**Background**

Vegetable growers who do without herbicide still weed inside the crop row by hand. They need a tracked weeding robot: a battery vehicle that straddles one row, finds weeds with a camera looking straight down, stops and bores each one out. The recognition software exists. The maker is a small farm machinery firm with welding, machining, printing and electronics benches. Nearby suppliers offer casting, moulding, extrusion, forging, sheet work, rubber goods and coating.

**Goals**

- Clear a strip at least 250 mm wide across the row, to 60 mm deep.
- Carry tools of up to 15 kg and take 250 N of upward soil reaction.
- Travel at 0.25 m/s or more between weeds.
- Work eight hours on one charge.
- Show people in the field at a glance which end leads.

**Constraints**

- Volume: 20 a year. Cost to make: at most 14,000 euros each, with no more than 3,000 euros of one-off tooling in all.
- Rows stand 450 to 500 mm apart. Leaves are up to 180 mm across and 90 mm high, and may not be touched, in the straddled row or its neighbours.
- Clods 40 mm high lie beside the running lines.
- Mean ground pressure: at most 10 kPa.
- Slopes of 20 degrees along the row: climb them, and stand on them without power.
- Mass: at most 120 kg, tool included.
- It must stand on a 1200 x 800 mm pallet and be no higher than 850 mm.
- Rain showers, mud and dust. Electronics must stay dry.
- Emergency stop to ISO 13850, within reach from front and rear.

**Design reasoning**

**What the row and the soil demand**

1. **Track spacing.** The gaps beside the row are centred 225 to 250 mm from it, so the tracks run 470 mm apart. At the 120 kg limit, 80 mm belts on a 610 mm ground run give 1,177 N / (2 x 0.080 x 0.610) = 12 kPa. Belts 110 mm wide give 8.8 kPa.

2. **Traction.** Climbing 20 degrees at 120 kg takes 403 N, plus about 221 N of rolling resistance at an assumed 0.2. That is 312 N per belt. The sprocket's pitch radius is 15 x 33 / 2π = 79 mm, so each needs 24.6 N m.

3. **Boring torque.** Shearing a plug 50 mm across and 70 mm deep out of firm soil at 40 kPa takes 2π x 0.025² x 0.07 x 40,000 = 11 N m.

**A portal with the tool inside its footprint**

4. **Tool position.** A stage behind the tracks would add at least its own depth of 200 mm to a 1,007 mm machine and overhang the pallet. Between the tracks, the soil's push also stays inside the ground run. The portal is 650 wide, 850 long and 700 high.

5. **Frame.** It is welded from 110 x 30 x 3 tube in 6061 aluminium. Steel tube with 2 mm walls is cheaper to buy and weld, but would bring the robot to 115 kg, and to 130 with the heaviest tool. Aluminium saves 7.1 m x (4.2 - 2.2) kg/m = 14 kg on the tube and about 6 kg on all that is welded to it. If the robot's whole 1,177 N pushes one flank sideways at the soil, 400 mm below the cross tubes' middle, its two posts see 1,177 x 400 / (2 x 8,400) = 28 N/mm²; beside a weld the tube yields at about 115. The sills lie 70 mm up, and the flanks rise at 34 degrees in front.

6. **Batteries.** They hang over the tracks, whose belts end 224 mm up; the trays' lips start at 236. Two 25.6 V, 36 Ah packs hold 1,843 Wh, or 9.2 hours at the estimated mean of 200 W.

**Keeping the drive out of the leaves**

7. **Motor in the hub.** A 100 mm motor inboard of the track plate would reach to 77 mm from the row's middle, inside the 90 mm that leaves take. So a frameless motor sits in the sprocket's hub, on a fixed axle.

8. **Reduction and brake.** A two-stage planetary set gives (1 + 80/28)(1 + 80/32) - 1 = 12.5. The output is 2.4 x 12.5 x 0.9 = 27 N m rated, 50 peak, at 220 degrees a second. A spring-applied 1.5 N m brake holds 1.5 x 12.5 / 0.079 = 237 N per belt without power.

9. **Belt tension.** Two die springs, each 15 mm short of free length at 44.2 N/mm, push the idler back with 663 N each. Another 15 mm of travel lets a stone pass under the belt. Windows in sprocket flanges and idler let soil out.

**Placing the screw on the weed**

10. **Cross slide.** A stroke of 120 mm each way plus the screw's 25 mm radius covers 290 mm. At the ends the lift's cover passes about 8 mm from the battery trays. Two rails carry two short blocks each, 54 mm apart. A 340 N side force at the lowered tip, 520 mm below the slide, loads each block with 340 x 520 / (2 x 54) = 1.6 kN. One block per rail would have to take that moment within itself.

11. **Lift.** The stroke is 200 mm from a tip 130 mm above the soil, so the screw reaches 70 mm deep. A ball screw would let a 15 kg tool sink when power goes. A Tr12 x 3 screw locks itself; at 30% efficiency, 400 N needs 400 x 0.003 / (2π x 0.3) = 0.64 N m. The stepper is put at 0.65 N m when boring at 30 mm/s, which leaves no margin, so its torque there is to be measured; the brief's 250 N needs 0.40.

12. **Beam lugs.** The stage hangs on two lugs of 60 x 20 x 3 tube. At the lift's 590 N peak, taken by one lug 149 mm behind the tool, the twist is 88 N m. In the closed tube that is 88,000 / (2 x 57 x 17 x 3) = 15 N/mm². An open channel of 100 mm developed width would see about 290 N/mm².

13. **Spindle.** A 24 V gearmotor gives 7.5 N m, 14 peak, at 150 rpm, so firm soil's 11 N m is a short overload within its peak; the motor's heating over many holes has to be worked out. It drives the screw through a jaw coupling and a shaft on two 6001 bearings.

**Seeing, stopping and staying dry**

14. **Camera.** It hangs 121 mm ahead of the tool, with a work light in front of it. From 338 mm up, a 250 mm strip needs a 41 degree field.

15. **Front end.** A blue face with two ring lamps and a projecting beak mark the leading end.

16. **Electronics.** The computer sits in a gasketed room behind the face, the drivers in a rear cabinet. Pressure vents keep a cold shower from drawing water past the gaskets. Cables enter through glands or sealing grommets. The track motors' cables run inside the mid rails; the carriage's cables follow an aluminium guide and an energy chain.

17. **Stops.** A button stands on each top tube. Either one drops the contactor and the track brakes, while the computer stays on. Tracks and cross slide run only with the lift at its top switch.

**Making twenty a year without moulds**

- Tubes: sawn, milled and welded on a fixture that holds the track bosses' and lugs' faces in line.
- Panels, cabinet, trays and track plates: laser cut; most are folded.
- Slide plates, housings, hub parts and shafts: 6061 or steel, milled or turned from stock.
- Sprockets and idlers: acetal, milled and turned. A mould for 40 sprockets a year could use up the tooling sum alone.
- Gaskets: laser cut from closed-cell foam. Spacer rings set their squeezed thickness at 2 mm.
- Bought: belts, wheels, bearings, motors, reducers, brakes, rails, feed screws, batteries, drivers and electrical units.

**Order of assembly and service**

1. Weld each flank, join the flanks, drill, tap, coat and set the rivet nuts.
2. Build each hub drive on its axle. Close the track plates over drive, idler and spacers, then add springs, road wheels and belt.
3. Bolt each track unit to the sill by five M10 screws.
4. Hang trays and batteries, then the fitted cabinet.
5. Build the tool stage on the bench, lower it through the open top, and bolt it to the lugs by four M8 screws.
6. Fit camera, computer and harness, then face, rear panel, beak, side panels, stop boxes and knobs.

The stage and each track unit come out whole for repair.

**Check against the brief**

- Strip and depth: met clear of the leaves, missed where weeds must be skipped. On firm ground the point reaches 70 mm, and at 60 mm deep the strip is still 253 mm wide. The full 290 mm reaches only 41 mm down, because the screw tapers.
- Tool of 15 kg, 250 N reaction: the lift's rated 400 N covers either; the rest of the load path is to be tested.
- Speed: met, 220 / 360 x 495 = 302 mm/s.
- Eight hours: 9.2 by calculation with new packs, which may lose 13% of their capacity before it falls short; the mean power is to be tested.
- Leading end visible: to be tested.
- Leaves: met while driving in line with the row, missed where a weed stands under leaves or within the screw's 25 mm radius of one, since the screw comes down through them. The software must skip such weeds, with an allowance for aiming errors; whether they may be left to the hoe is a question for the buyer. At 450 mm rows the sill passes 35 mm from the neighbours' leaves; whether the steering keeps within that is to be tested. The motor cables pass 39 mm from those of the straddled row. With the 25 mm lugs sunk, the tool's tip is still 105 mm up.
- Clods: met, 45 mm with the lugs sunk.
- Ground pressure: met, 8.8 kPa at the 120 kg limit.
- Slope: climbing isn't shown. At 120 kg it takes 24.6 of the motors' rated 27 N m, too close for an assumed rolling resistance; how long they can give more without overheating has to be worked out. The brakes' 474 N against 403 N leave too little for wear and scatter; 2 N m brakes must give 2 x 2 x 12.5 / 0.079 = 633 N, and their room in the hub has to be worked out. The rolling resistance and the belts' grip are to be tested.
- Mass: not shown yet, and to be weighed. The pieces drawn add up to roughly 115 - 14 - 6 = 95 kg, so the heaviest tool makes it 110. That leaves 10 kg for guards, covers, bumpers, stronger brakes and stronger track plates; their mass has to be worked out. The portal's welds, and its walls round the track bosses and lugs, are to be tested under load.
- Pallet and height: met without the bumpers, 1,017 x 657 mm with the idler fully back, and 768 mm. Both bumpers together may add 1,200 - 1,017 = 183 mm of length; whether that is enough has to be worked out.
- Rain, mud and dust: to be tested.
- Emergency stop: both buttons are in reach. ISO 13850 wants yellow behind them, and the boxes are grey, so their paint must change; the rest of conformity is to be tested.
- Volume: the processes suit 20 a year, but the hours of work have to be added up. Cost and tooling: not costed, which must be done before release. Folded sheet and the absence of moulds serve them; the portal's aluminium tube costs more than steel.

Weak spots, all still open:

- The bay is open at the top, so that the stage lifts out, and at the flanks; hands can reach the moving slides. Screwed-on guards must close both but leave the charge socket and the isolator in reach, and the reach past these to the slides, and to the screw from below, has to be checked.
- Nothing senses a collision, and the bumper knobs are rigid. Pressure-sensitive bumpers at both ends must trip the stop circuit and yield further than the robot takes to stop.
- The belts run without guards. Covers must close off where they run onto the wheels, clear of clods and leaves, and still let soil out of sprockets and idlers.
- At full recoil the track plates reach about 207 N/mm² beside the idler slot, close to S235's yield. They must be made thicker or higher there, and their fatigue worked out.
- At peak torque the axle nuts' grip must help the axle's flats. Their preload has to be worked out, then tested; if it falls short, the flats need thicker seats.

Not yet in the model that follows:

- Holding up its release: bay guards, belt covers, bumpers, stronger brakes, stronger track plates, yellow stop boxes, the rule for weeds under or beside leaves.

design.py (build123d, millimetres) builds the pieces and their assembly, and ends with product, the parts list, where each made piece names the folder of its shop programs. Part 1 of 4:

FILE: design.py
"""Tracked weeding robot: a welded tube portal on two hub-driven tracks, with a cross slide, a lift and a weeding screw.

x runs across the robot to its left, the face looks along -y, and the soil is z = 0.
"""

import math
from collections import defaultdict
from contextlib import contextmanager

from build123d import *


# Stock sheet
THIN, PANEL, STRIP, PLATE, HEAVY, FLAT, THICK, SLAB = 1.52, 1.9, 2.28, 3.04, 4.76, 6.35, 7.94, 9.53  # thicknesses
GASKET, GASKET_SET = 3, 2  # closed-cell foam as cut and as squeezed
LIMITERS = {4: 7, 6: 12}  # rings in the foam on which the screws tighten, by thread size
LIMITER_HOLES = {4: 6.8, 6: 11.6}  # the foam grips them
PANEL_SEAL, PANEL_SEAL_SET = 1.5, 1.2  # rubber rings under vent, socket and isolator, free and squeezed

# Holes by thread size
CLEAR = {3: 3.4, 4: 4.5, 5: 5.5, 6: 6.6, 8: 9, 10: 11}
CORE = {3: 2.5, 4: 3.3, 5: 4.2, 6: 5, 8: 6.8, 10: 8.5}
PITCH = {3: 0.5, 4: 0.7, 5: 0.8, 6: 1, 8: 1.25, 10: 1.5}
COUNTERBORE, COUNTERSINK = {4: (7.5, 4.4)}, {5: 11.2}
DOWEL_D, DOWEL_L, DOWEL_CORE = 4, 16, 3.9  # ISO 2338, half in each of two reamed holes
CLINCH = {4: (5.4, 0.9, 6.4, 9.8), 6: (8.7, 2.2, 11, 4)}  # shank and its length, body and its height; the M4 nut is blind
RIVET_HOLE, RIVET_HEAD, RIVET_BULGE, RIVET_L, RIVET_THREAD = 6, 6.8, 8.4, 15, (4.5, 12.5)  # flush M4 rivet nut with a closed end, as set
GLAND_HOLE, BUTTON_HOLE = 16.2, 22.3  # M16 gland; IEC 60947-5-1 22 mm operator
GROMMET_HOLE, GROMMET_BORE, KEY_WINDOW = 16, 7.5, 25  # the windows reach the couplings' screws
LEAD_IN = 0.5
EDGE_BREAK = 0.3  # on the cut edges of panels and tubes that a hand meets

# Portal
WIDTH, LENGTH, HEIGHT = 650, 850, 700
TUBE_W, TUBE_H, TUBE_R = 110, 30, 3
TUBE_WALL = 3  # aluminium, extruded with sharp corners inside
OUTER_X, END_Y = WIDTH / 2, LENGTH / 2
INNER_X, SIDE_X, POST_Y = OUTER_X - TUBE_H, OUTER_X - TUBE_H / 2, END_Y - TUBE_W
SILL_Z, SLANT_Y, SLANT, CORNER_R = 70, -115, 34, 90
NOSE_Z = SILL_Z + (END_Y + SLANT_Y) * math.tan(math.radians(SLANT))
RAIL_Z = 400  # middle of the mid rails and cross tubes
RAIL_TOP, ROOF_Z = RAIL_Z + TUBE_W / 2, HEIGHT - TUBE_H
TOP_Y = END_Y - TUBE_W / 2  # middle of the top tubes
RUN_OUT = 4  # weld groove at the ends of a corner cap
KEYHOLE_D, KEYHOLE_W = 16, 9
SILL_KEYHOLES, SILL_KEYHOLE_Z, SILL_KEYHOLE_DROP = (-58, 56, 170), 152, 50
RAIL_KEYHOLE_Y, KEYHOLE_Z, KEYHOLE_DROP = 295, 421, 42
CROSS_KEYHOLE_X = 278
DRAIN_D, SILL_DRAINS = 8, (-65, 315)  # in the undersides of the tubes that rain enters by their keyholes
REAR_POST_KEYHOLE = (392, 272)
SPANNER_D, SPANNER_POST, SPANNER_SILL = 22, (385, 138), (342, 127)
FRONT_POST_HOLES, FRONT_POST_HOLE_D = [(-339, 434), (-339, 366)], 10
FRONT_POST_SLOT, FRONT_POST_SLOT_SIZE = (-404, 406), (40, 18)
RAIL_SLEEVE = 12  # keeps the tray's screws from crushing the mid rail
DOUBLER_Y, DOUBLER_Z = (-80, 225), (76, 174)
LUG_X, LUG_Z, LUG_W = 100, (394, 454), 20  # closed tubes, which the tool's drag can't twist
LUG_BOLTS, LUG_SLEEVE = [(115, 430), (160, 430)], 14
HOUSING_Y = -POST_Y - 4  # back of the front housing
HOUSING_GLANDS = [(230, 485), (25, 485), (-25, 485)]
ANTENNA_AT, SERVICE_AT = (-100, 625), (-100, 565)  # on the housing's back
HOUSING_VENT = (25, 565)  # lets the sealed room behind the face breathe; on the housing's back
GUIDE_Z, GUIDE_LAP, GUIDE_RUN, GUIDE_R = (502, 545), 30, 282, 120
GUIDE_ANGLE, GUIDE_TURN = 7.5, 62
STAY_X, STAY_W = -262, 16

# Panels
FACE_W, FACE_Z, FACE_R = 600, (460, 682), 55
FACE_EDGE_SCREWS = [(x, z) for x in (-285, 285) for z in (526, 627)] + [(x, 475) for x in (-242, 0, 242)]
FACE_TOP_SCREWS = [(x, 677.5) for x in (-240, 240)]  # their rivet nuts just clear the top tube's lower wall
WINDOW_W, WINDOW_Z, WINDOW_R = 548, (486, 655), 35
STIFFENER, STIFFENER_L, STIFFENER_Z = (30, 3), 480, 650  # an angle behind the face's top edge
EYE_X, EYE_Z, EYE_D, EYE_BORE, EYE_SCREWS, LENS_D = 71, 538, 106, 80, 90, 22
EYE_HOLE, EYE_FLANGE = EYE_D + 0.6, 116
BEAK_ROOT, BEAK_NOSE, BEAK_REACH, BEAK_FLANGE = 110, 42, 100, 128  # half widths, and how far it stands out
BEAK_BROW, BEAK_TIP = 33, 56  # how far the top fold and the tips stand out
BEAK_ROOT_H, BEAK_NOSE_H, BEAK_TIP_H = 105, 149, 224  # below its top
BEAK_SCREWS = [(x, z) for x in (-120, 120) for z in (365, 440)]
SIDE_INSET, SIDE_GAP, SIDE_RIM = 5, 2, 27
SIDE_SCREWS = [(300, 331), (-60, 331), (-270, 331), (-60, 195), (300, 195)]
KNOB_X, KNOB_Z, KNOB_D, KNOB_L, KNOB_NECK, KNOB_SEAT = (-305, -100, 100, 305), 689, 26, 36, 12, 25
STOP_BOX, STOP_FOOT = (105, 56, 44), 20
STOP_END, STOP_CABLE = STOP_BOX[0] / 2 - 4, (30, -6)  # the welded ends; the cable comes up beside the button
STOP_SCREWS = [(x, y) for x in (-64, 64) for y in (-15, 15)]
RESET = (-31, 23)  # across and up the box's front

# Tracks; u is measured from the middle of a track, outward
GAUGE, BELT_W, BELT_T, BELT_LUG = 470, 110, 12, 25
TEETH, TOOTH_PITCH, BELT_PITCHES = 15, 33, 52
WHEEL_R = 75  # sprocket and idler, under the belt
AXLE_Z = WHEEL_R + BELT_T + BELT_LUG
DRIVE_Y = -243
IDLER_Y = DRIVE_Y + (BELT_PITCHES - TEETH) * TOOTH_PITCH / 2
ROOT_R, SPROCKET_W, FLANGE_U = 60, 26, 21
POCKET_R, POCKET_FLARE = 5.6, 24
MUD_D, MUD_PCD = 11, 129  # a window in both flanges at the root of each pocket lets the soil out
IDLER_ROOT, IDLER_WINDOWS, IDLER_WINDOW_D, IDLER_PCD = 45, 8, 20, 114  # the idler's groove is deep and open at the sides
DRIVE_LUG_W, DRIVE_LUG_H, DRIVE_LUG_TAPER = 24, 11.5, 3
ROLLER_D, ROLLER_W, ROLLER_CORE, ROLLER_Y = 110, 24, 60, (-35, 135)
ROLLER_Z = BELT_T + BELT_LUG + ROLLER_D / 2 - 0.5  # the wheels sink into the rubber
PLATE_U, FORK_U, SHIM = 22.5, 53, 1.5  # inner faces of the track plates
ROLLER_U = PLATE_U + HEAVY + SHIM
PLATE_Z, JOG_Y = (77, 170), (-105, -160)
PLATE_WINDOWS, PLATE_WINDOW_Z = [(-25, 45), (70, 190)], (112, 140)
TAB_Y, TENSION_U, TENSION_TRAVEL = IDLER_Y + 45, 41, (-20, 10)  # forward to fit the belt, back to tension it
RECOIL, RECOIL_WASHER, TENSION_NUT, IDLER_FLAT = (10, 20, 87), (8.4, 24, 2), 26, 6  # the spring's bore, outside and fitted length
TENSION_SCREW_L = 180  # the nut stays on it with the idler run forward and the spring free
SKID_Y, SKID_Z = (DRIVE_Y + 43, IDLER_Y + TENSION_TRAVEL[0] - 43), (BELT_T + BELT_LUG + 3, PLATE_Z[0] + 5)
SKID_SCREWS, SKID_EAR = [(y, 88) for y in (-85, 10, 95, 180)], 24
TRACK_BOLTS = [(y, 155) for y in SILL_KEYHOLES] + [(y, 97) for y in (SILL_KEYHOLES[1], 205)]
SPACER_D = 20
BOSS_L = INNER_X - PLATE - GAUGE / 2 - PLATE_U - HEAVY

RING_TEETH, STAGES = 80, [(28, 3, (7, 11.5)), (32, 4, (15, 21.5))]  # module 1; each stage's sun teeth, planets and faces
RATIO = round(1 - math.prod(1 + RING_TEETH / sun for sun, *_ in STAGES), 2)  # -12.5: the last carrier stands, and the ring turns against the rotor
AXLE_D, AXLE_END, AXLE_THREAD, AXLE_FLATS, AXLE_BORE = 20, 75, 16, 13, 9
AXLE_NECK = FORK_U - 0.3  # where the flats begin
AXLE_FLANGE, CARRIER_U, CARRIER_SCREWS, CARRIER_PCD = 72, (22, 26, 31), 4, 56  # the carrier's plate, and the flange that takes its torque
SEAL_D, FLOAT = 25, 0.5  # the sleeves on which the lip seals run; the inboard bearing's play each way
MOTOR_PLUG, PLUG_TAB = (200, 380), (18, 11, 3)  # on the front cross tube; its screw's offset, its axis's height, the tab's thickness
LEAD_U, LEAD_D, LEAD_BUSH = -26, 8, (6.6, 8.3, 4.5)  # the cross hole for the motor's leads, and the rubber bush in it
STATOR_BORE, STATOR_D, STATOR_U = 62, 85, (-19, -1)
BRAKE_D, BRAKE_U, BRAKE_SCREWS, BRAKE_PCD = 56, (-22, -8), 3, 44
MAGNET_BORE, BELL_BORE, BELL_D, BELL_HUB, BELL_FLATS, WEB_U = 86, 91, 96, 38, 36, (2, 5)
BELL_ROOM = (29.5, 88)  # behind the bearings, and behind the magnets
SUN_BORE, SUN_SQUARE, SUN_CORNER = 21, 24, 6  # the sun's shank
SUN_HOLE = SUN_SQUARE + 0.15  # retaining compound fills the gap; the planets centre the sun while it sets
ROTOR_U, ROOM_U, WALL_U, BOSS_U = -14, 32, 40, 51.5
CLIP, CLIP_GROOVE = (19.2, 22.7, 1.2), 1.3  # DIN 9925 snap ring for a 20 shaft; the rotor's web passes over it
SHELL_D, SHELL_BORE, COVER_D, SPIGOT_U, COVER_SCREWS, COVER_PCD = 108, 100, 116, 25, 6, 108
KEY_W, KEY_L, KEY_U, KEY_DEPTH, KEY_TOP = 6, 14, -22.5, 3.5, 12.8  # DIN 6885 A; it carries only the motor's and the brake's torque
SPROCKET_SCREWS, SPROCKET_PCD, RING_D, RING_SCREWS, RING_PCD = 5, 132, 92, 6, 84

# Bearings: bore, outside, width; all are 2RS, sealed on both sides and greased for life
BEARINGS = {"608": (8, 22, 7), "698": (8, 19, 6), "6001": (12, 28, 8), "6004": (20, 42, 12), "6202": (15, 35, 11), "6804": (20, 32, 7)}
TIGHT, SLIP, GLUE_GAP = 0.02, 0.02, 0.04  # on the diameter: a pressed seat, a sliding one, a bonded one
SEAT_FITS = {"6202": -0.09, "698": SLIP, "6001": SLIP}  # tighter in acetal; H7 where the outer ring stands still and floats; the rest N7
SEATS = {name: outside + SEAT_FITS.get(name, -TIGHT) for name, (_, outside, _) in BEARINGS.items()}
SHAFT_GRIP = 0.008  # k5, under inner rings that turn and aren't clamped

TRAY_X, TRAY_Z, TRAY_L, TRAY_LIP, TRAY_Y = 178, 250, 470, 14, 20
TRAY_BOLTS = [(y, z) for y in (-255, 255) for z in (368, 432)]  # from the tray's middle
BATTERY, BATTERY_X, BATTERY_FOOT = (106, 420, 136), 235, 20
BATTERY_SCREWS = [(x, y) for x in (-35, 35) for y in (-220, 220)]
BATTERY_Z, PLUG_Y = TRAY_Z + PLATE + GASKET_SET, 102

# Cabinet
CABINET_W, CABINET_Z, CABINET_Y = 410, (400, ROOF_Z - 4), (273.5, END_Y - TUBE_H - GASKET_SET)
CABINET_FLANGE, LID_SEAL_SIDE = 21, 10
LID_SCREWS = [(x, z) for x in (-170, -110, 110, 170) for z in (411, 655)]
CONVERTER_X, CONVERTER_Z, CONVERTER_SCREWS = 146, 537, 50
TIE_RAIL, TIE_RAIL_Z, TIE_RAIL_SCREWS = (52, 16, 10), 517, 38  # behind the lid's two middle screws
VENT, BRACKET_Y, BRACKET_Z, BRACKET_W, BRACKET_SLOT = (-80, 296), 297, 688, 30, 4
CABINET_GLANDS = [(y, z) for z in (KEYHOLE_Z, 525) for y in (RAIL_KEYHOLE_Y, 330, 365)] + [(330, 565)]  # one for each cable
ISOLATOR = (312, 472)
CHARGE_SOCKET = (294, 480)  # on the left; its plug goes in through the flank's window
MOUNT_W, MOUNT_Z = 360, (425, 643)  # what follows is inside
MOUNT_Y = CABINET_Y[1] - PANEL - HEAVY
MOUNT_LOW, MOUNT_HIGH = [(x, 434) for x in (-165, -55, 55, 165)], [(x, 636) for x in (-165, 165)]
BOARD, BOARD_T, BOARD_AT, BOARD_LIFT = (130, 90), 1.6, (-105, 583), 10
BOARD_HOLES = [(x, y) for x in (-60, 60) for y in (-40, 40)] + [(0, -27), (0, 27)]
SOCKET_Y, SOCKET_H = 38, 9
SOCKETS = {  # the board's keyed plugs: x, and the lower or upper row
    "supply": (-49, -1), "near switch": (-35, -1), "far switch": (-20, -1), "relay": (-5, -1), "carriage": (12, -1), "front": (38, -1),
    "track 1": (-48, 1), "track 2": (-34, 1), "spindle": (-17, 1), "lift": (4, 1), "cross": (25, 1), "rear stop": (40.5, 1), "charge": (50.5, 1),
}
DIN_AT, DIN_L, DIN_SCREWS = (-45, 490), 200, (-90, 90)
DRIVERS = {  # width, height, depth; where each stands
    "Track driver": ((60, 90, 28), [(15, 586), (85, 586)]),
    "Spindle driver": ((45, 76, 24), [(150, 586)]),
    "Stepper driver": ((26, 96, 60), [(90, 489), (130, 489)]),
}
EAR, EAR_T = 12, 4  # mounting ears of the cased units

COMPUTER, COMPUTER_AT = (100, 150, 50), (-200, 570)
JUNCTION, JUNCTION_AT = (150, 70, 55), (190, 565)
JUNCTION_PITCH, JUNCTION_SOCKET = 40, (18, 10, 42)  # three sockets above and three below: across, long, from the wall
CAMERA_ARM, CAMERA_W, CAMERA_EAR, CAMERA_Z = 230, 80, 24, 400
CAMERA_SCREWS = [(x, z) for x in (-55, 55) for z in (418, 443)]
CAMERA_Y, LIGHT_Y, UNIT_SCREWS = -195, -275, 30

# Slides
CROSS_STROKE, LIFT_STROKE, OVERRUN = 120, 200, 5  # the buffers stand an overrun beyond the working strokes
BEAM_X, BEAM_Y, BEAM_Z, BEAM_H, BEAM_T = (-226, 178), 50, 450, 100, 15
LUG_Y = BEAM_Y + BEAM_T + LUG_W / 2
LAND = 2  # what is left standing beside the milled seats, as a shoulder for rails, blocks and tail blocks
RAIL_L, RAIL_W, RAIL_PITCH, RAIL_OFFSET, RAIL_SPREAD = 350, 15, 60, 7, 39  # size 15 profile rail, ISO 12090
BLOCK_W, BLOCK_H, BLOCK_HOLES = 34, 28, 26
LONG_BLOCK, SHORT_BLOCK = (61, 40), (44, 23)  # over the plastic end caps, and the steel body between them
CROSS_BLOCKS = (-27, 27)  # two short blocks on each rail take a side force at the tool as a couple
SCREW_H, NUT_L, NUT_HOLES = 15, 35, (26, 22)
BALL_D, BALL_LEAD, LEAD_SCREW_D, LEAD_SCREW_LEAD = 14, 5, 12, 3
CARRIAGE_W, LIFT_W, SADDLE_W, SLIDE_T = 96, 92, 80, 12
CARRIAGE_Y, CARRIAGE_Z = BEAM_Y - BLOCK_H - SLIDE_T, (190, 548)
LIFT_Y, LIFT_Z = CARRIAGE_Y - BLOCK_H - SLIDE_T, (412, 530)
LIFT_RAIL_X, LIFT_SCREW_X, LIFT_RAIL_Z = -28, 9, 371
LIFT_BLOCKS, LIFT_NUT_Z = (434, 506), 510
SADDLE_X, SADDLE_Z, SADDLE_SPACER = 33, (300, 520), (6.4, 12, 7)  # the saddle carries the spindle outside the lift's cover
SADDLE_Y = LIFT_Y - SADDLE_SPACER[2] - SLIDE_T
COVER_Y, COVER_SLOT, COVER_SCREWS_Z = LIFT_Y - (SADDLE_SPACER[2] - THIN) / 2, SADDLE_SPACER[1] + 2, (280, 512)
CROSS_TAIL, LIFT_TAIL = -184, 262
BUFFER_OFF, BUFFER_D, BUFFER_H = 13.5, 10, 14  # the buffers stand beside the screw, and meet its nut's steel block
SWITCH_OFF, SWITCH_H, SWITCH_L, TRIP = 12, 1.2, 30, 1  # the block passes 0.8 over a switch, and trips it just past the working stroke
LEAD_WAY, LEAD_WAY_D = [(39, 335), (39, 524)], 8  # the lower switch's lead runs inside the cover
NEMA, NEMA_HOLES, NEMA_PILOT, NEMA_SHAFT = 56.4, 47.14, 38.1, 6.35  # NEMA 23
CROSS_MOTOR_L, LIFT_MOTOR_L, MOTOR_SOCKET = 56, 68, (14, 14, 9)  # with encoders; the socket: across, long, from the motor's end
DRIVE_BODY, DRIVE_L, DRIVE_FLANGE, DRIVE_FOOT, DRIVE_DOWELS, DRIVE_WINDOW = 57, 50, (78, 12), (33.5, 6), 22, 35
FEED_COUPLING, STEPPER_SHAFT = (NEMA_SHAFT, 20, 20), 15  # both short, so that the lift's motor stays well under the top tubes
RETAINER, RETAINER_SCREWS, SLEEVE_L = (44, 25), 16, 3
TAIL, TAIL_SCREWS = (38, 27, 15), 14
HOOD_X, HOOD_Y, HOOD_LIP, HOOD_SPACER, HOOD_SCREWS = (-200, 176), (25, 96), 14, (4.2, 8, 10), (-175, 20, 135)
HOOD_Z = BEAM_Z + BEAM_H / 2 + HOOD_SPACER[2]
CHAIN_D, CHAIN_R, CHAIN_AT, CHAIN_RUN = 14, 42, (-29, 73), 72  # the energy chain lies on the hood; its straight runs at mid stroke
CHAIN_END, CHAIN_SCREWS = (24, 30, 18), 11
CHAIN_Z = HOOD_Z + PANEL + CHAIN_END[2] / 2
SHELF_X, SHELF_Z = (-47, -12), CHAIN_Z + 2 * CHAIN_R - CHAIN_END[2] / 2  # the chain bracket's top
SHELF_SCREWS = [(-41, 522), (-41, 540), (-17, 521)]
CLAMP, CLAMP_AT, COIL_D, COIL_R = (12, 22, 10), (-36, 634), 6, 20  # the spindle's coiled cable hangs from the bracket's arm

# Spindle and tool
SPINDLE, SPINDLE_Z, TIP_Z = (56, 50, 120), 297, 130
TOOL_Y = SADDLE_Y - SPINDLE[1] / 2
SPINDLE_SEAT, SPINDLE_SHAFT_Z, SPINDLE_WINDOW, MOTOR_PLATE_T = 73, (-47, 96), 97, 8
SPINDLE_BOLTS = [(x, z) for x in (-21, 21) for z in (14, 60)]
COUPLING, COUPLING_ROOM, COUPLING_FLAT = (12, 30, 35), 34, 4.5  # both shafts have a flat, this far from the axis
CAP_D, CAP_T, CAP_SPIGOT, CAP_SCREWS, END_FLOAT = 48, 12, 3, 28, 0.2
MOTOR_PLATE_SCREWS, MOTOR_SPIGOT, GEARMOTOR_PCD, GEARMOTOR_PILOT, GEARMOTOR_L = (44, 38), (46, 2), 35, 25, 150
TOOL_L, TOOL_D, TOOL_CORE, TOOL_LEAD, TOOL_FLIGHT, TOOL_Z = 150, 50, 16, 20, 3, (12, 90)
TOOL_NECK, TOOL_SHANK, PIN_D, PIN_Z = (15.5, 108), 21.5, 5, 135
TRIM_ANGLE, TRIM_R, TRIM_Z = 225, 7.8, 84  # a flat ends the flight at the top, where it is still over 1 thick
TOOL_SOCKET = TIP_Z + TOOL_L - SPINDLE_Z - SPINDLE_SHAFT_Z[0] + 0.1  # pushed home, the tool has its pin hole in line with the shaft's

UP, DOWN, LEFT, RIGHT, BACK, FRONT = (0, 0, 1), (0, 0, -1), (1, 0, 0), (-1, 0, 0), (0, 1, 0), (0, -1, 0)
STANDING, HANGING = (Align.CENTER, Align.CENTER, Align.MIN), (Align.CENTER, Align.CENTER, Align.MAX)


# ---------------------------------------------------------------- features

def tan(angle):
    return math.tan(math.radians(angle))


def polar(r, angle):
    return r * math.cos(math.radians(angle)), r * math.sin(math.radians(angle))


def circle_of(count, pcd, start=0):
    return [polar(pcd / 2, start + 360 * k / count) for k in range(count)]


def corners(w, h, at=(0, 0)):
    return [(at[0] + i * w / 2, at[1] + j * h / 2) for i in (-1, 1) for j in (-1, 1)]


def moved(points, by):
    return [(x + by[0], y + by[1]) for x, y in points]


def outline(points, plane=Plane.XY):
    """A polygon; a third number at a corner rounds it."""
    with BuildSketch() as sketch:
        Polygon(*[p[:2] for p in points], align=None)
        for x, y, r in (p for p in points if len(p) == 3):
            fillet(sketch.vertices().sort_by_distance((x, y, 0))[0], r)
    face = sketch.face()
    return plane * (face if face.normal_at().Z > 0 else -face)


def turn(profile):
    """Revolves (r, z) points about Z."""
    revolve(outline(profile, Plane.XZ), Axis.Z)


def both_ends(half):
    """A profile that is the same at both ends, from its upper half."""
    return half + [(r, -z) for r, z in reversed(half)]


def drill(face, points, d, depth):
    with Locations(face), Locations(*points):
        Cylinder(d / 2, depth, align=HANGING, mode=Mode.SUBTRACT)


def tap(face, points, size, depth):
    """A blind thread, drilled three pitches deeper."""
    drill(face, points, size, depth)
    drill(face, points, CORE[size], depth + math.ceil(3 * PITCH[size]))


def counterbore(face, points, size, through):
    drill(face, points, CLEAR[size], through)
    drill(face, points, *COUNTERBORE[size])


def countersink(face, points, size, through):
    drill(face, points, CLEAR[size], through)
    with Locations(face), Locations(*points):
        Cone(CLEAR[size] / 2, COUNTERSINK[size] / 2, (COUNTERSINK[size] - CLEAR[size]) / 2, align=HANGING, mode=Mode.SUBTRACT)


def ream(face, points, d, depth):
    """A dowel's blind hole, with room under the reamer; it ends in the drill's point."""
    drill(face, points, d, depth + 0.5)
    with Locations(face.offset(-depth - 0.5)), Locations(*points):
        Cone(0, DOWEL_CORE / 2, DOWEL_CORE / 2 / tan(59), align=HANGING, mode=Mode.SUBTRACT)


def lead_in(face, d):
    """Chamfers the mouth of a bore that stands at the face's origin."""
    with Locations(face):
        Cone(d / 2 - LEAD_IN, d / 2 + LEAD_IN, 2 * LEAD_IN, align=HANGING, mode=Mode.SUBTRACT)


def rivet_holes(face, points, wall):
    drill(face, points, RIVET_HOLE, wall)
    with Locations(face), Locations(*points):
        Cone(RIVET_HOLE / 2, RIVET_HEAD / 2, (RIVET_HEAD - RIVET_HOLE) / 2, align=HANGING, mode=Mode.SUBTRACT)


def level(z):
    return Plane.XY.offset(z)


def underside(z):
    return Plane((0, 0, z), x_dir=LEFT, z_dir=DOWN)


def fold(t, r, base, *flanges):
    """Folded sheet: a base and its flanges, each a polygon of mould-line corners (a fourth number rounds one).

    The metal lies on the side from which the base runs anticlockwise; a flange's first edge lies on an earlier polygon's edge.
    """
    def normal(points):
        return sum((a.cross(b) for a, b in zip(points, points[1:] + points[:1])), Vector()).normalized()

    def inward(points, a, along):
        way = normal(points).cross(along)
        return way if way.dot(sum(points, Vector()) / len(points) - a) > 0 else -way

    def on_line(points, a, along):
        return [k for k, p in enumerate(points) if (p - a).cross(along).length < 1e-4]

    def set_back(points, ends, a, way, by):
        for k in ends:
            nxt = next(points[j % len(points)] for j in (k - 1, k + 1) if j % len(points) not in ends)
            points[k] += (nxt - points[k]) * (by - (points[k] - a).dot(way)) / (nxt - points[k]).dot(way)

    sheets = [base, *flanges]
    lines = [[Vector(p[:3]) for p in sheet] for sheet in sheets]
    flats, normals, bends = [list(points) for points in lines], [normal(lines[0])], []
    for child, points in enumerate(lines[1:], 1):
        a, along = points[0], (points[1] - points[0]).normalized()
        parent = next(k for k in range(child) if len(on_line(lines[k], a, along)) == 2)
        ends, n = on_line(lines[parent], a, along), normals[parent]
        u, v = inward(lines[parent], a, along), inward(points, a, along)
        angle, inside = (-u).get_angle(v), v.dot(n) > 0
        axis = (-u).cross(v).normalized()
        normals.append(n.rotate(Axis((0, 0, 0), axis), angle))
        by = (r + t * inside) * tan(angle / 2)
        set_back(flats[parent], ends, a, u, by)
        set_back(flats[child], [0, 1], a, v, by)
        bends.append((parent, ends, child, a, along, a + u * by, Axis(a + u * by + n * (r + t if inside else -r), axis), angle))
    for sheet, points, n in zip(sheets, flats, normals):
        plane = Plane(points[0], z_dir=n)
        extrude(outline([(*tuple(plane.to_local_coords(p))[:2], *given[3:]) for p, given in zip(points, sheet)], plane), t, dir=n)
    for parent, ends, child, a, along, start, axis, angle in bends:
        spans = [sorted((flats[k][i] - a).dot(along) for i in pair) for k, pair in ((parent, ends), (child, (0, 1)))]
        p, q = start + along * max(s[0] for s in spans), start + along * min(s[1] for s in spans)
        revolve(Face(Wire.make_polygon([p, q, q + normals[parent] * t, p + normals[parent] * t])), axis, angle)


# ---------------------------------------------------------------- portal

def flank_plane(corner, heading):
    """A flank tube's axes on the left side: X along it from an outer corner, +Y out of the flank, +Z its outer wall."""
    y, z = polar(1, heading)
    return Plane((SIDE_X, corner[0] + z * TUBE_W / 2, corner[1] - y * TUBE_W / 2), x_dir=(0, y, z), z_dir=LEFT)


FLANK = {  # axes, length along the outer edge, and the outline's turn at its start and end
    "rear post": (flank_plane((END_Y, HEIGHT), -90), HEIGHT - SILL_Z, 0, 90),
    "sill": (flank_plane((END_Y, SILL_Z), 180), END_Y - SLANT_Y, 90, SLANT),
    "slant": (flank_plane((SLANT_Y, SILL_Z), 180 - SLANT), math.hypot(END_Y + SLANT_Y, NOSE_Z - SILL_Z), SLANT, 90 - SLANT),
    "front post": (flank_plane((-END_Y, NOSE_Z), 90), HEIGHT - NOSE_Z, 90 - SLANT, 0),
    "mid rail": (flank_plane((-POST_Y, RAIL_TOP), 0), 2 * POST_Y, 0, 0),
}


def on_tube(name, points):
    """Points (y, z) of the flank in that tube's own coordinates."""
    return [tuple(FLANK[name][0].to_local_coords(Vector(SIDE_X, y, z)))[:2] for y, z in points]


def tube_section(w=TUBE_W, h=TUBE_H):
    with BuildSketch(Plane.YZ) as section:
        RectangleRounded(w, h, TUBE_R)
        Rectangle(w - 2 * TUBE_WALL, h - 2 * TUBE_WALL, mode=Mode.SUBTRACT)
    return section.sketch


def corner_seat(x, way, angle):
    """What is milled from a mitred end to seat the corner cap."""
    cx, cy = x + way * CORNER_R * tan(angle / 2), TUBE_W / 2 - CORNER_R
    with BuildSketch() as seat:
        with Locations(((cx + x - way * 10) / 2, cy + CORNER_R / 2 + 5)):
            Rectangle(abs(cx - x) + 10, CORNER_R + 10)
        with Locations((cx, cy)):
            Circle(CORNER_R - STRIP, mode=Mode.SUBTRACT)
        with Locations((cx, TUBE_W / 2 - STRIP + RUN_OUT)):
            Circle(RUN_OUT)
    return seat.sketch


def keyholes(points, heading, drop):
    with BuildSketch() as sketch:
        with Locations(*points):
            Circle(KEYHOLE_D / 2)
        with Locations(*moved(points, polar(drop / 2, heading))):
            SlotCenterToCenter(drop, KEYHOLE_W, rotation=heading)
    return sketch.sketch


def flank_tube(name):
    _, length, start, end = FLANK[name]
    extrude(tube_section(), length)
    for x, way, angle in ((0, 1, start), (length, -1, end)):
        if angle:
            split(bisect_by=Plane((x, TUBE_W / 2, 0), z_dir=(way, tan(angle / 2), 0)), keep=Keep.TOP)
            extrude(corner_seat(x, way, angle), TUBE_H, both=True, mode=Mode.SUBTRACT)


def bevel(x, way):
    split(bisect_by=Plane((x, 0, TUBE_H / 2), z_dir=(way, 0, 1)), keep=Keep.TOP)


TUBE_FACE = level(TUBE_H / 2)
TUBE_BACK = underside(-TUBE_H / 2)
TUBE_SIDES = {way: Plane((0, way * TUBE_W / 2, 0), x_dir=LEFT, z_dir=(0, way, 0)) for way in (-1, 1)}
DRAINS = {  # by tube: the narrow wall that lies underneath, and a hole near each of its ends
    "sill": (TUBE_SIDES[1], [(END_Y - y, 0) for y in SILL_DRAINS]),
    "mid rail": (TUBE_SIDES[-1], [(POST_Y + y, 0) for y in (-RAIL_KEYHOLE_Y, RAIL_KEYHOLE_Y)]),
    "cross tube": (TUBE_SIDES[-1], [(x, 0) for x in (-CROSS_KEYHOLE_X, CROSS_KEYHOLE_X)]),
}


def make_rear_post_left():
    with BuildPart() as post:
        flank_tube("rear post")
        bevel(0, 1)
        extrude(keyholes(on_tube("rear post", [REAR_POST_KEYHOLE]), 0, KEYHOLE_DROP), TUBE_H, mode=Mode.SUBTRACT)
        drill(TUBE_FACE, on_tube("rear post", [SPANNER_POST]), SPANNER_D, TUBE_H)
    return post.part


def make_rear_post_right():
    return mirror(make_rear_post_left(), Plane.XY)


def make_front_post_left():
    with BuildPart() as post:
        flank_tube("front post")
        bevel(FLANK["front post"][1], -1)
        drill(TUBE_FACE, on_tube("front post", FRONT_POST_HOLES), FRONT_POST_HOLE_D, TUBE_WALL)
        with BuildSketch(), Locations(*on_tube("front post", [FRONT_POST_SLOT])):
            SlotOverall(*FRONT_POST_SLOT_SIZE)
        extrude(amount=TUBE_H, mode=Mode.SUBTRACT)
    return post.part


def make_front_post_right():
    return mirror(make_front_post_left(), Plane.XY)


def make_sill():
    with BuildPart() as sill:
        flank_tube("sill")
        slots = keyholes(on_tube("sill", [(y, SILL_KEYHOLE_Z) for y in SILL_KEYHOLES]), 90, SILL_KEYHOLE_DROP)
        extrude(slots, TUBE_H, both=True, mode=Mode.SUBTRACT)
        drill(TUBE_FACE, on_tube("sill", [SPANNER_SILL]), SPANNER_D, TUBE_H)
        drill(*DRAINS["sill"], DRAIN_D, TUBE_WALL)
    return sill.part


def make_slant_tube():
    with BuildPart() as tube:
        flank_tube("slant")
    return tube.part


def make_mid_rail():
    with BuildPart() as rail:
        flank_tube("mid rail")
        slots = keyholes(on_tube("mid rail", [(y, KEYHOLE_Z) for y in (-RAIL_KEYHOLE_Y, RAIL_KEYHOLE_Y)]), -90, KEYHOLE_DROP)
        extrude(slots, TUBE_H, both=True, mode=Mode.SUBTRACT)
        drill(TUBE_FACE, on_tube("mid rail", moved(TRAY_BOLTS, (TRAY_Y, 0))), RAIL_SLEEVE + 0.1, TUBE_H)
        drill(*DRAINS["mid rail"], DRAIN_D, TUBE_WALL)
    return rail.part


def crush_sleeve(d, size, length):
    with BuildPart() as sleeve:
        turn(both_ends([(d / 2, length / 2 - LEAD_IN), (d / 2 - LEAD_IN, length / 2), (CLEAR[size] / 2, length / 2)]))
    return sleeve.part


def make_rail_sleeve():
    return crush_sleeve(RAIL_SLEEVE, 6, TUBE_H)


PLUG_SCREWS = [(s * (MOTOR_PLUG[0] - PLUG_TAB[0]), MOTOR_PLUG[1]) for s in (1, -1)]
RIVETS = {  # by piece: its faces, each with its rivet nuts
    "Top tube": [(TUBE_FACE, STOP_SCREWS),
                 (Plane.XZ.offset(TUBE_W / 2), moved([(x, KNOB_Z) for x in KNOB_X] + FACE_TOP_SCREWS, (0, TUBE_H / 2 - HEIGHT))),
                 (Plane((0, TUBE_W / 2, 0), x_dir=RIGHT, z_dir=BACK), [(0, BRACKET_Z + TUBE_H / 2 - HEIGHT)])],
    "Front cross tube": [(TUBE_FACE, moved(BEAK_SCREWS, (0, -RAIL_Z))), (TUBE_BACK, [(x, RAIL_Z - z) for x, z in CAMERA_SCREWS + PLUG_SCREWS])],
    "Rear cross tube": [(TUBE_BACK, [(x, RAIL_Z - z) for x, z in MOUNT_LOW])],
    "Panel frame": [(level(PANEL), moved(FACE_EDGE_SCREWS, (0, -RAIL_TOP)))],
    "Side frame left": [(level(PANEL), moved(SIDE_SCREWS, (0, -SILL_Z - TUBE_W)))],
    "Side frame right": [(underside(0), [(y, SILL_Z + TUBE_W - z) for y, z in SIDE_SCREWS])],
}


def rivet_seats(name, wall):
    for face, points in RIVETS[name]:
        rivet_holes(face, points, wall)


def make_top_tube():
    """Lies flat; its -Y wall looks out of the robot."""
    with BuildPart() as tube:
        extrude(tube_section(), OUTER_X, both=True)
        bevel(-OUTER_X, 1)
        bevel(OUTER_X, -1)
        drill(TUBE_FACE, [STOP_CABLE], GROMMET_HOLE, TUBE_H)
        rivet_seats("Top tube", TUBE_WALL)
    return tube.part


def cross_tube():
    """Stands on edge; +Z is the wall that looks out of the robot."""
    extrude(tube_section(), INNER_X, both=True)
    slots = keyholes([(x, KEYHOLE_Z - RAIL_Z) for x in (-CROSS_KEYHOLE_X, CROSS_KEYHOLE_X)], -90, KEYHOLE_DROP)
    extrude(slots, TUBE_H, mode=Mode.SUBTRACT)
    drill(*DRAINS["cross tube"], DRAIN_D, TUBE_WALL)


def make_front_cross_tube():
    with BuildPart() as tube:
        cross_tube()
        rivet_seats("Front cross tube", TUBE_WALL)
    return tube.part


def make_rear_cross_tube():
    with BuildPart() as tube:
        cross_tube()
        rivet_seats("Rear cross tube", TUBE_WALL)
    return tube.part


def corner_cap(angle):
    with BuildPart() as cap:
        with BuildSketch(Plane.XZ), Locations((CORNER_R - STRIP / 2, 0)):
            Rectangle(STRIP, TUBE_H)
        revolve(axis=Axis.Z, revolution_arc=angle)
    return cap.part


def make_heel_cap():
    return corner_cap(90)


def make_toe_cap():
    return corner_cap(SLANT)


def make_nose_cap():
    return corner_cap(90 - SLANT)


def make_doubler():
    """Spreads the track bosses' load over the sill's wall."""
    with BuildPart() as plate:
        with BuildSketch():
            RectangleRounded(DOUBLER_Y[1] - DOUBLER_Y[0], DOUBLER_Z[1] - DOUBLER_Z[0], 6)
        extrude(amount=PLATE)
    return plate.part


def make_track_boss():
    r = SPACER_D / 2
    with BuildPart() as boss:
        turn([(5, 0), (r, 0), (r, BOSS_L - LEAD_IN), (r - LEAD_IN, BOSS_L), (5, BOSS_L)])  # tapped M10
    return boss.part


LUG_HOLES = [(INNER_X - x, z - sum(LUG_Z) / 2) for x, z in LUG_BOLTS]


def make_beam_lug():
    """From the mid rail (X = 0) inward."""
    with BuildPart() as lug:
        extrude(tube_section(LUG_Z[1] - LUG_Z[0], LUG_W), INNER_X - LUG_X)
        drill(level(LUG_W / 2), LUG_HOLES, LUG_SLEEVE, LUG_W)
    return lug.part


def make_lug_sleeve():
    return crush_sleeve(LUG_SLEEVE - 0.1, 8, LUG_W)


def window():
    """The opening behind the face, notched for the lamps' flanges, measured from the cross tube's top."""
    x, low, high = WINDOW_W / 2, WINDOW_Z[0] - RAIL_TOP, WINDOW_Z[1] - RAIL_TOP
    with BuildSketch() as opening:
        add(outline([(-x, low, 6), (x, low, 6), (x, high, WINDOW_R), (-x, high, WINDOW_R)]))
        with Locations((-EYE_X, EYE_Z - RAIL_TOP), (EYE_X, EYE_Z - RAIL_TOP)):
            RectangleRounded(EYE_FLANGE + 4, EYE_FLANGE + 4, 6)
    return opening.sketch


def make_panel_frame():
    lap = 0.2  # it rests on the tubes' rounded edges, flush with their walls
    with BuildPart() as frame:
        with Locations((0, (ROOF_Z - RAIL_TOP) / 2, 0)):
            Box(2 * (INNER_X + lap), ROOF_Z - RAIL_TOP + 2 * lap, PANEL, align=STANDING)
        extrude(window(), PANEL, mode=Mode.SUBTRACT)
        rivet_seats("Panel frame", PANEL)
    return frame.part


SIDE_Z = (SILL_Z + TUBE_W, RAIL_Z - TUBE_W / 2)


def side_opening(inset, r):
    """The opening under the mid rail, measured from the sill's top."""
    toe, top = SLANT_Y + (TUBE_W + inset) * tan(SLANT / 2), SIDE_Z[1] - SIDE_Z[0] - inset
    front = max(-POST_Y + inset, toe - (top - inset) / tan(SLANT))
    rise = inset + (toe - front) * tan(SLANT)
    nose = [(front, rise), (front, top)] if top - rise > 0.1 else [(front, top)]
    points = [(POST_Y - inset, top), (POST_Y - inset, inset), (toe, inset), *nose]
    return outline([(*p, r) if r else p for p in points])


def side_frame(name):
    with BuildPart() as frame:
        extrude(side_opening(0, 0), PANEL)
        extrude(side_opening(SIDE_RIM, 4), PANEL, mode=Mode.SUBTRACT)
        rivet_seats(name, PANEL)
    return frame.part


def make_side_frame_left():
    return side_frame("Side frame left")


def make_side_frame_right():
    return side_frame("Side frame right")


def eared_holes(size, at=(0, 0)):
    """The two screws of a cased unit, in ears at the ends of its longer side."""
    w, h, _ = size
    return moved([(0, k * (h - EAR) / 2) if h > w else (k * (w - EAR) / 2, 0) for k in (-1, 1)], at)


COMPUTER_SCREWS = corners(COMPUTER[0] - 20, COMPUTER[1] - EAR, COMPUTER_AT)


def make_front_housing():
    """Back wall and floor of the room behind the face; the origin is the middle of their edge."""
    x, high, deep = INNER_X, ROOF_Z - RAIL_TOP, END_Y + HOUSING_Y - 4
    with BuildPart() as housing:
        fold(THIN, 1.6, [(-x, 0, 0), (x, 0, 0), (x, 0, high), (-x, 0, high)], [(-x, 0, 0), (x, 0, 0), (x, -deep, 0), (-x, -deep, 0)])
        wall = Plane((0, -THIN, -RAIL_TOP), x_dir=LEFT, z_dir=FRONT)
        drill(wall, HOUSING_GLANDS + [ANTENNA_AT, SERVICE_AT, HOUSING_VENT], GLAND_HOLE, THIN)
        drill(wall, COMPUTER_SCREWS + eared_holes(JUNCTION, JUNCTION_AT), CLINCH[4][0], THIN)
    return housing.part


def make_cable_guide():
    """A curved strip from the near rear post, along which the cables reach the energy chain; the origin is on the post's corner."""
    kink, tip = 8, 6
    with BuildPart() as guide:
        with BuildSketch():
            with BuildLine():
                for side in (0, FLAT):
                    lap = Line((side, GUIDE_LAP), (side, 0))
                    bend = JernArc(lap @ 1, lap % 1, kink + FLAT - side, GUIDE_ANGLE)
                    run = PolarLine(bend @ 1, GUIDE_RUN, direction=bend % 1)
                    sweep_ = JernArc(run @ 1, run % 1, GUIDE_R + FLAT - side, GUIDE_TURN)
                    end = PolarLine(sweep_ @ 1, tip, direction=sweep_ % 1)
                    if side:
                        Line(first, end @ 1)
                    first = end @ 1
                Line((0, GUIDE_LAP), (FLAT, GUIDE_LAP))
            make_face()
        extrude(amount=GUIDE_Z[1] - GUIDE_Z[0])
        free_end = guide.faces().sort_by(Axis.X)[-1]
        fillet(free_end.edges().filter_by(Plane.XY), tip - 1)
    return guide.part


def make_guide_stay():
    with BuildPart() as stay:
        with BuildSketch():
            Rectangle(STAY_W, GUIDE_Z[0] - LUG_Z[1], align=(Align.CENTER, Align.MIN))
        extrude(amount=THICK)
    return stay.part


# ---------------------------------------------------------------- panels

def face_blank(t, hole=CLEAR[4]):
    """The outline and screw holes that face, gasket and rear panel share, measured from the cross tube's top."""
    x, low, high = FACE_W / 2, FACE_Z[0] - RAIL_TOP, FACE_Z[1] - RAIL_TOP
    extrude(outline([(-x, low, 2), (x, low, 2), (x, high, FACE_R), (-x, high, FACE_R)]), t)
    drill(level(t), moved(FACE_EDGE_SCREWS + FACE_TOP_SCREWS, (0, -RAIL_TOP)), hole, t)


def make_face_panel():
    with BuildPart() as panel:
        face_blank(PANEL)
        for x in (-EYE_X, EYE_X):
            drill(level(PANEL), [(x, EYE_Z - RAIL_TOP)], EYE_HOLE, PANEL)
            drill(level(PANEL), corners(EYE_SCREWS, EYE_SCREWS, (x, EYE_Z - RAIL_TOP)), CLEAR[4], PANEL)
    return panel.part


def make_face_gasket():
    with BuildPart() as gasket:
        face_blank(GASKET, LIMITER_HOLES[4])
        extrude(window(), GASKET, mode=Mode.SUBTRACT)
    return gasket.part


def make_face_stiffener():
    """Keeps the gasket squeezed between the two top screws; the angle's corner lies on X."""
    leg, t = STIFFENER
    with BuildPart() as angle:
        extrude(outline([(0, 0), (leg, 0), (leg, t), (t, t), (t, leg), (0, leg)], Plane.YZ), STIFFENER_L / 2, both=True)
    return angle.part


def make_eye_gasket():
    with BuildPart() as gasket:
        with BuildSketch():
            RectangleRounded(EYE_FLANGE, EYE_FLANGE, 6)
        extrude(amount=GASKET)
        drill(level(GASKET), [(0, 0)], EYE_HOLE, GASKET)
        drill(level(GASKET), corners(EYE_SCREWS, EYE_SCREWS), LIMITER_HOLES[4], GASKET)
    return gasket.part


def make_rear_panel():
    with BuildPart() as panel:
        face_blank(PANEL)
    return panel.part


def make_side_panel():
    with BuildPart() as panel:
        extrude(side_opening(SIDE_GAP, 2), PANEL)
        drill(level(PANEL), moved(SIDE_SCREWS, (0, -SIDE_Z[0])), CLEAR[4], PANEL)
    return panel.part


BEAK_FACE = Plane((0, -PLATE, -RAIL_TOP), x_dir=LEFT, z_dir=FRONT)


def make_beak():
    """A sloping front, a brow, and two upright cheeks with screw flanges; the origin is the top of its root."""
    def cheek(side, out, down):
        return Vector(side * (BEAK_ROOT - (BEAK_ROOT - BEAK_NOSE) * out / BEAK_REACH), -out, -down)

    gap = 6  # keeps the folds apart where they meet
    brow, nose = ({s: cheek(s, *at) for s in (-1, 1)} for at in ((BEAK_BROW, 0), (BEAK_REACH, BEAK_NOSE_H)))
    sheets = [[brow[-1], nose[-1], nose[1], brow[1]]]
    sheets.append([brow[s] - Vector(s * gap, 0, 0) for s in (-1, 1)] + [cheek(s, 0.5, 0) - Vector(s * 2, 0, 0) for s in (1, -1)])
    for s in (-1, 1):
        start = brow[s] + (nose[s] - brow[s]).normalized() * gap
        top, foot = cheek(s, 0, 1), cheek(s, 0, BEAK_ROOT_H)
        sheets.append([start, nose[s], (*cheek(s, BEAK_TIP, BEAK_TIP_H), 4), foot, top, cheek(s, BEAK_BROW - 2 * gap, 1)])
        sheets.append([top, foot, (s * BEAK_FLANGE, 0, -BEAK_ROOT_H, 2), (s * BEAK_FLANGE, 0, -1, 2)])
    with BuildPart() as beak:
        fold(PLATE, 4, *[[tuple(p) for p in sheet] for sheet in sheets])
        drill(BEAK_FACE, BEAK_SCREWS, CLEAR[4], PLATE)
    return beak.part


def make_stop_box():
    """Top, front and back; the ends are welded in."""
    x, y, h = STOP_BOX[0] / 2, STOP_BOX[1] / 2, STOP_BOX[2]
    walls = [[(-x, s * y, h), (x, s * y, h), (x, s * y, 0), (-x, s * y, 0)] for s in (-1, 1)]
    with BuildPart() as box:
        fold(THIN, 1.6, [(-x, -y, h), (-x, y, h), (x, y, h), (x, -y, h)], *walls)
        drill(level(h), [(0, 0)], BUTTON_HOLE, THIN)
        drill(Plane.XZ.offset(y), [RESET], GLAND_HOLE, THIN)
    return box.part


def make_stop_box_end():
    x, toe, y, h = STOP_END, STOP_BOX[0] / 2 + STOP_FOOT, STOP_BOX[1] / 2 - THIN, STOP_BOX[2] - THIN
    with BuildPart() as end:
        fold(THIN, 1.6, [(x, -y, 0), (toe, -y, 0, 3), (toe, y, 0, 3), (x, y, 0)], [(x, -y, 0), (x, y, 0), (x, y, h, 1.6), (x, -y, h, 1.6)])
        drill(level(THIN), [p for p in STOP_SCREWS if p[0] > 0], CLEAR[4], THIN)
    return end.part


def make_stop_gasket():
    with BuildPart() as gasket:
        with BuildSketch():
            RectangleRounded(STOP_BOX[0] + 2 * STOP_FOOT, STOP_BOX[1] + 3, 3)
            RectangleRounded(2 * STOP_END - 4, STOP_BOX[1] - 10, 3, mode=Mode.SUBTRACT)
        extrude(amount=GASKET)
        drill(level(GASKET), STOP_SCREWS, LIMITER_HOLES[4], GASKET)
    return gasket.part


def make_bumper_knob():
    r, neck, bore = KNOB_D / 2, KNOB_NECK / 2, CLEAR[4] / 2
    with BuildPart() as knob:
        turn([(bore, 0), (neck, 0), (neck, 10), (r, 17, 4), (r, KNOB_L, 5), (4, KNOB_L), (4, KNOB_SEAT), (bore, KNOB_SEAT)])
    return knob.part


# ---------------------------------------------------------------- track unit

def make_track_plate_left():
    """The plate on the +x side of a track: straight past idler and road wheels, jogged out round the hub drive."""
    u, f, (low, high), z = PLATE_U, FORK_U, PLATE_Z, AXLE_Z
    neck, tip, tab = 22, DRIVE_Y - 30, TENSION_U + 13
    web = [(JOG_Y[0], low), (220, low), (320, z - neck), (TAB_Y, z - neck), (TAB_Y, z + neck), (320, z + neck), (200, high), (JOG_Y[0], high)]
    with BuildPart() as plate:
        fold(HEAVY, 5, [(u, *p) for p in web],
             [(u, JOG_Y[0], low), (u, JOG_Y[0], high), (f, JOG_Y[1], high), (f, JOG_Y[1], low)],
             [(f, JOG_Y[1], low), (f, JOG_Y[1], high), (f, JOG_Y[1] - 25, high), (f, tip, z + 22, 14), (f, tip, low, 14)],
             [(u, TAB_Y, z - neck), (u, TAB_Y, z + neck), (tab, TAB_Y, z + neck, 4), (tab, TAB_Y, z - neck, 4)])
        face = Plane.YZ.offset(u + HEAVY)
        drill(face, TRACK_BOLTS, CLEAR[10], HEAVY)
        drill(face, [(y, ROLLER_Z) for y in ROLLER_Y], 8.2, HEAVY)
        drill(face, SKID_SCREWS, 5, HEAVY)
        with BuildSketch(face):
            with Locations((IDLER_Y + sum(TENSION_TRAVEL) / 2, z)):
                SlotCenterToCenter(TENSION_TRAVEL[1] - TENSION_TRAVEL[0], 15.3)
            for start, end in PLATE_WINDOWS:
                with Locations(((start + end) / 2, sum(PLATE_WINDOW_Z) / 2)):
                    SlotOverall(end - start, PLATE_WINDOW_Z[1] - PLATE_WINDOW_Z[0])
        extrude(amount=-HEAVY, mode=Mode.SUBTRACT)
        with BuildSketch(Plane.YZ.offset(f)), Locations((DRIVE_Y, z)):  # takes the drive's torque by the axle's flats
            Circle(AXLE_THREAD / 2 + 0.15)
            Rectangle(2 * AXLE_THREAD, AXLE_FLATS + 0.2, mode=Mode.INTERSECT)
        extrude(amount=HEAVY, mode=Mode.SUBTRACT)
        drill(Plane.XZ.offset(HEAVY - TAB_Y), [(TENSION_U, z)], CLEAR[8], HEAVY)
    return plate.part


def make_track_plate_right():
    return mirror(make_track_plate_left(), Plane.YZ)


def make_guide_skid():
    """Hangs inside a track plate, beside the drive lugs all along the belt's ground run; X and Y are the robot's y and z."""
    (front, rear), (low, high), half = SKID_Y, SKID_Z, SKID_EAR / 2
    nose = high - low - 4
    ears = [p for y, z in reversed(SKID_SCREWS) for p in ((y + half, high, 3), (y + half, z + 10, 6), (y - half, z + 10, 6), (y - half, high, 3))]
    with BuildPart() as skid:
        extrude(outline([(front, low + 4), (front, low), (rear, low), (rear, low + 4), (rear - nose, high), *ears, (front + nose, high)]), THICK)
        drill(level(THICK), SKID_SCREWS, CLEAR[5], THICK)
    return skid.part


def make_tension_nut():
    """Square, so that the track plate beside it keeps it from turning."""
    with BuildPart() as nut:
        with BuildSketch():
            RectangleRounded(TENSION_NUT, TENSION_NUT, 2)
        extrude(amount=SLAB)
        drill(level(SLAB), [(0, 0)], 8, SLAB)
    return nut.part

def make_track_spacer():
    r, c = SPACER_D / 2, LEAD_IN
    with BuildPart() as spacer:
        turn(both_ends([(r, PLATE_U - c), (r - c, PLATE_U), (CLEAR[10] / 2, PLATE_U)]))
    return spacer.part


ROLLER_END = ROLLER_U + ROLLER_W - 0.3  # short of the bearing's face, so that the screw clamps the rings


def make_wheel_axle():
    r, c = (BEARINGS["608"][0] - SLIP) / 2, 0.3
    with BuildPart() as axle:
        turn(both_ends([(8, PLATE_U), (r, PLATE_U), (r, ROLLER_END - c), (r - c, ROLLER_END), (0, ROLLER_END)]))
        for end in (level(ROLLER_END), underside(-ROLLER_END)):
            tap(end, [(0, 0)], 5, 14)
    return axle.part


IDLER_SEAT = FLANGE_U - BEARINGS["6202"][2]


def make_idler():
    seat, w, c = SEATS["6202"] / 2, SPROCKET_W / 2, LEAD_IN
    with BuildPart() as idler:
        turn(both_ends([(IDLER_ROOT, w), (WHEEL_R, w), (WHEEL_R, FLANGE_U - 1), (WHEEL_R - 1, FLANGE_U), (seat + c, FLANGE_U), (seat, FLANGE_U - c),
                        (seat, IDLER_SEAT), (15, IDLER_SEAT)]))
        drill(level(FLANGE_U), circle_of(IDLER_WINDOWS, IDLER_PCD), IDLER_WINDOW_D, 2 * FLANGE_U)
    return idler.part


IDLER_END, IDLER_FLAT_U = TENSION_U + 10, TENSION_U - RECOIL_WASHER[1] / 2 - 0.5


def make_idler_axle():
    """Slides on the tension screws; the recoil springs' washers bear on its flats."""
    r, end, c = (BEARINGS["6202"][0] - SLIP) / 2, IDLER_END, LEAD_IN
    with BuildPart() as axle:
        turn(both_ends([(10, IDLER_SEAT), (r, IDLER_SEAT), (r, end - c), (r - c, end), (0, end)]))
        with Locations(*[(-IDLER_FLAT - 1, 0, s * (IDLER_FLAT_U + end) / 2) for s in (-1, 1)]):
            Box(2, 2 * r, end - IDLER_FLAT_U, mode=Mode.SUBTRACT)
        drill(Plane.YZ.offset(r), [(0, -TENSION_U), (0, TENSION_U)], 8.4, 2 * r)
    return axle.part


SLEEVE_U, ROTOR_END = ROOM_U + BEARINGS["6004"][2], ROTOR_U + 2 * BEARINGS["6804"][2]
CARRIER_HOLES = circle_of(CARRIER_SCREWS, CARRIER_PCD, 45)


def make_drive_axle():
    """The outboard nut clamps sleeve and bearing against the flange's collar; the inboard one clamps only its sleeve."""
    r, m, end, neck, c = (AXLE_D - SLIP) / 2, AXLE_THREAD / 2, AXLE_END, AXLE_NECK, 0.3
    (_, inner, outer), floor = CARRIER_U, LEAD_U + LEAD_D / 2 + 1
    groove = [(r, ROTOR_END), (CLIP[0] / 2, ROTOR_END), (CLIP[0] / 2, ROTOR_END + CLIP_GROOVE), (r, ROTOR_END + CLIP_GROOVE)]
    with BuildPart() as axle:
        turn([(AXLE_BORE / 2, -end), (m - 1, -end), (m, 1 - end), (m, -SLEEVE_U), (r - c, -SLEEVE_U), (r, c - SLEEVE_U), *groove, (r, inner),
              (AXLE_FLANGE / 2, inner), (AXLE_FLANGE / 2, outer), (13, outer), (13, ROOM_U), (r, ROOM_U), (r, SLEEVE_U - 2 * c),
              (r - c, SLEEVE_U - c), (m, SLEEVE_U - c), (m, end - 1), (m - 1, end), (0, end), (0, floor), (AXLE_BORE / 2, floor)])
        with Locations(*[(i * (AXLE_FLATS / 2 + 2), 0, j * (neck + end) / 2) for i in (-1, 1) for j in (-1, 1)]):
            Box(4, AXLE_D, end - neck, mode=Mode.SUBTRACT)
        with BuildSketch(Plane.YZ.offset(KEY_DEPTH - AXLE_D / 2)), Locations((0, KEY_U)):
            SlotOverall(KEY_L, KEY_W, rotation=90)
        extrude(amount=-KEY_DEPTH, mode=Mode.SUBTRACT)
        drill(Plane.YZ.offset(r), [(0, LEAD_U)], LEAD_D, r)
        countersink(level(outer), CARRIER_HOLES, 5, outer - inner)
    return axle.part


def make_seal_sleeve():
    """Stands between a hub bearing's seat and the track plate, on a sealant that stays soft."""
    r, bore, length = SEAL_D / 2, (AXLE_THREAD + 2 * SLIP) / 2, FORK_U - SLEEVE_U
    with BuildPart() as sleeve:
        turn([(bore, 0), (r - LEAD_IN, 0), (r, 2 * LEAD_IN), (r, length), (bore, length)])
    return sleeve.part


HOLDER_U, HOLDER_NECK, HOLDER_BORE = 2 * FLOAT - ROOM_U, 29, AXLE_D - SLIP + GLUE_GAP
HOLDER_D, HOLDER_LIP = 66, 23.6  # the stator's shoulder, and the lip that meets the rotor's inner ring
BRAKE_HOLES = circle_of(BRAKE_SCREWS, BRAKE_PCD, 60)


def make_stator_holder():
    """A pot with the stator outside and the brake inside; the leads of both lie in the slot in its back."""
    bore, neck, seat, room, c = HOLDER_BORE / 2, HOLDER_NECK / 2, (STATOR_BORE - GLUE_GAP) / 2, BRAKE_D / 2 + 0.1, LEAD_IN
    r, lip, back, floor, (s0, s1) = HOLDER_D / 2, HOLDER_LIP / 2, HOLDER_U + 1, BRAKE_U[0], STATOR_U
    with BuildPart() as holder:
        turn([(bore, HOLDER_U), (12.5, HOLDER_U), (12.5, back), (r, back), (r, s0), (seat, s0), (seat, s1 - c), (seat - c, s1), (room, s1),
              (room, floor), (neck, floor), (neck, ROTOR_U - 1), (lip, ROTOR_U - 1), (lip, ROTOR_U), (bore, ROTOR_U)])
        with Locations((-KEY_TOP / 2, 0, HOLDER_U)):
            Box(KEY_TOP, KEY_W, ROTOR_U - HOLDER_U, align=STANDING, mode=Mode.SUBTRACT)
        with Locations((STATOR_BORE / 2, 0, HOLDER_U)):
            Box(STATOR_BORE, LEAD_D, floor + 0.5 - HOLDER_U, align=STANDING, mode=Mode.SUBTRACT)
        counterbore(underside(back), BRAKE_HOLES, 4, floor - back)
    return holder.part


def make_rotor_bell():
    """Its hub reaches back into the stator; flats on it drive the brake's disc, and a square hole in the web drives the sun."""
    seat, hub, c, (s0, s1), (inside, outside) = SEATS["6804"] / 2, BELL_HUB / 2, LEAD_IN, STATOR_U, WEB_U
    step, room = (d / 2 for d in BELL_ROOM)
    with BuildPart() as bell:
        turn([(BELL_BORE / 2 + c, s0), (BELL_D / 2, s0), (BELL_D / 2, outside), (10, outside), (10, inside), (step, inside), (step, ROTOR_END),
              (seat, ROTOR_END), (seat, ROTOR_U + c), (seat + c, ROTOR_U), (hub, ROTOR_U), (hub, inside), (room, inside), (room, s1),
              (BELL_BORE / 2, s1), (BELL_BORE / 2, s0 + c)])
        with Locations(*[(s * (BELL_FLATS / 2 + 1), 0, ROTOR_U) for s in (-1, 1)]):
            Box(2, BELL_HUB, BRAKE_U[1] - ROTOR_U, align=STANDING, mode=Mode.SUBTRACT)
        with BuildSketch(level(inside)):
            RectangleRounded(SUN_HOLE, SUN_HOLE, SUN_CORNER)
        extrude(amount=outside - inside, mode=Mode.SUBTRACT)
    return bell.part


SEAL_U, BARREL_D, SPIGOT_D = BOSS_U - 6, SHELL_D - 0.05, SHELL_BORE - 0.05
O_RING_U, O_RING_GROOVE = (SPIGOT_U + ROOM_U) / 2, (2, 1.15)
MUD_HOLES, SPROCKET_HOLES = circle_of(TEETH, MUD_PCD, 180), circle_of(SPROCKET_SCREWS, SPROCKET_PCD)
COVER_HOLES = circle_of(COVER_SCREWS, COVER_PCD, 180 / COVER_SCREWS)
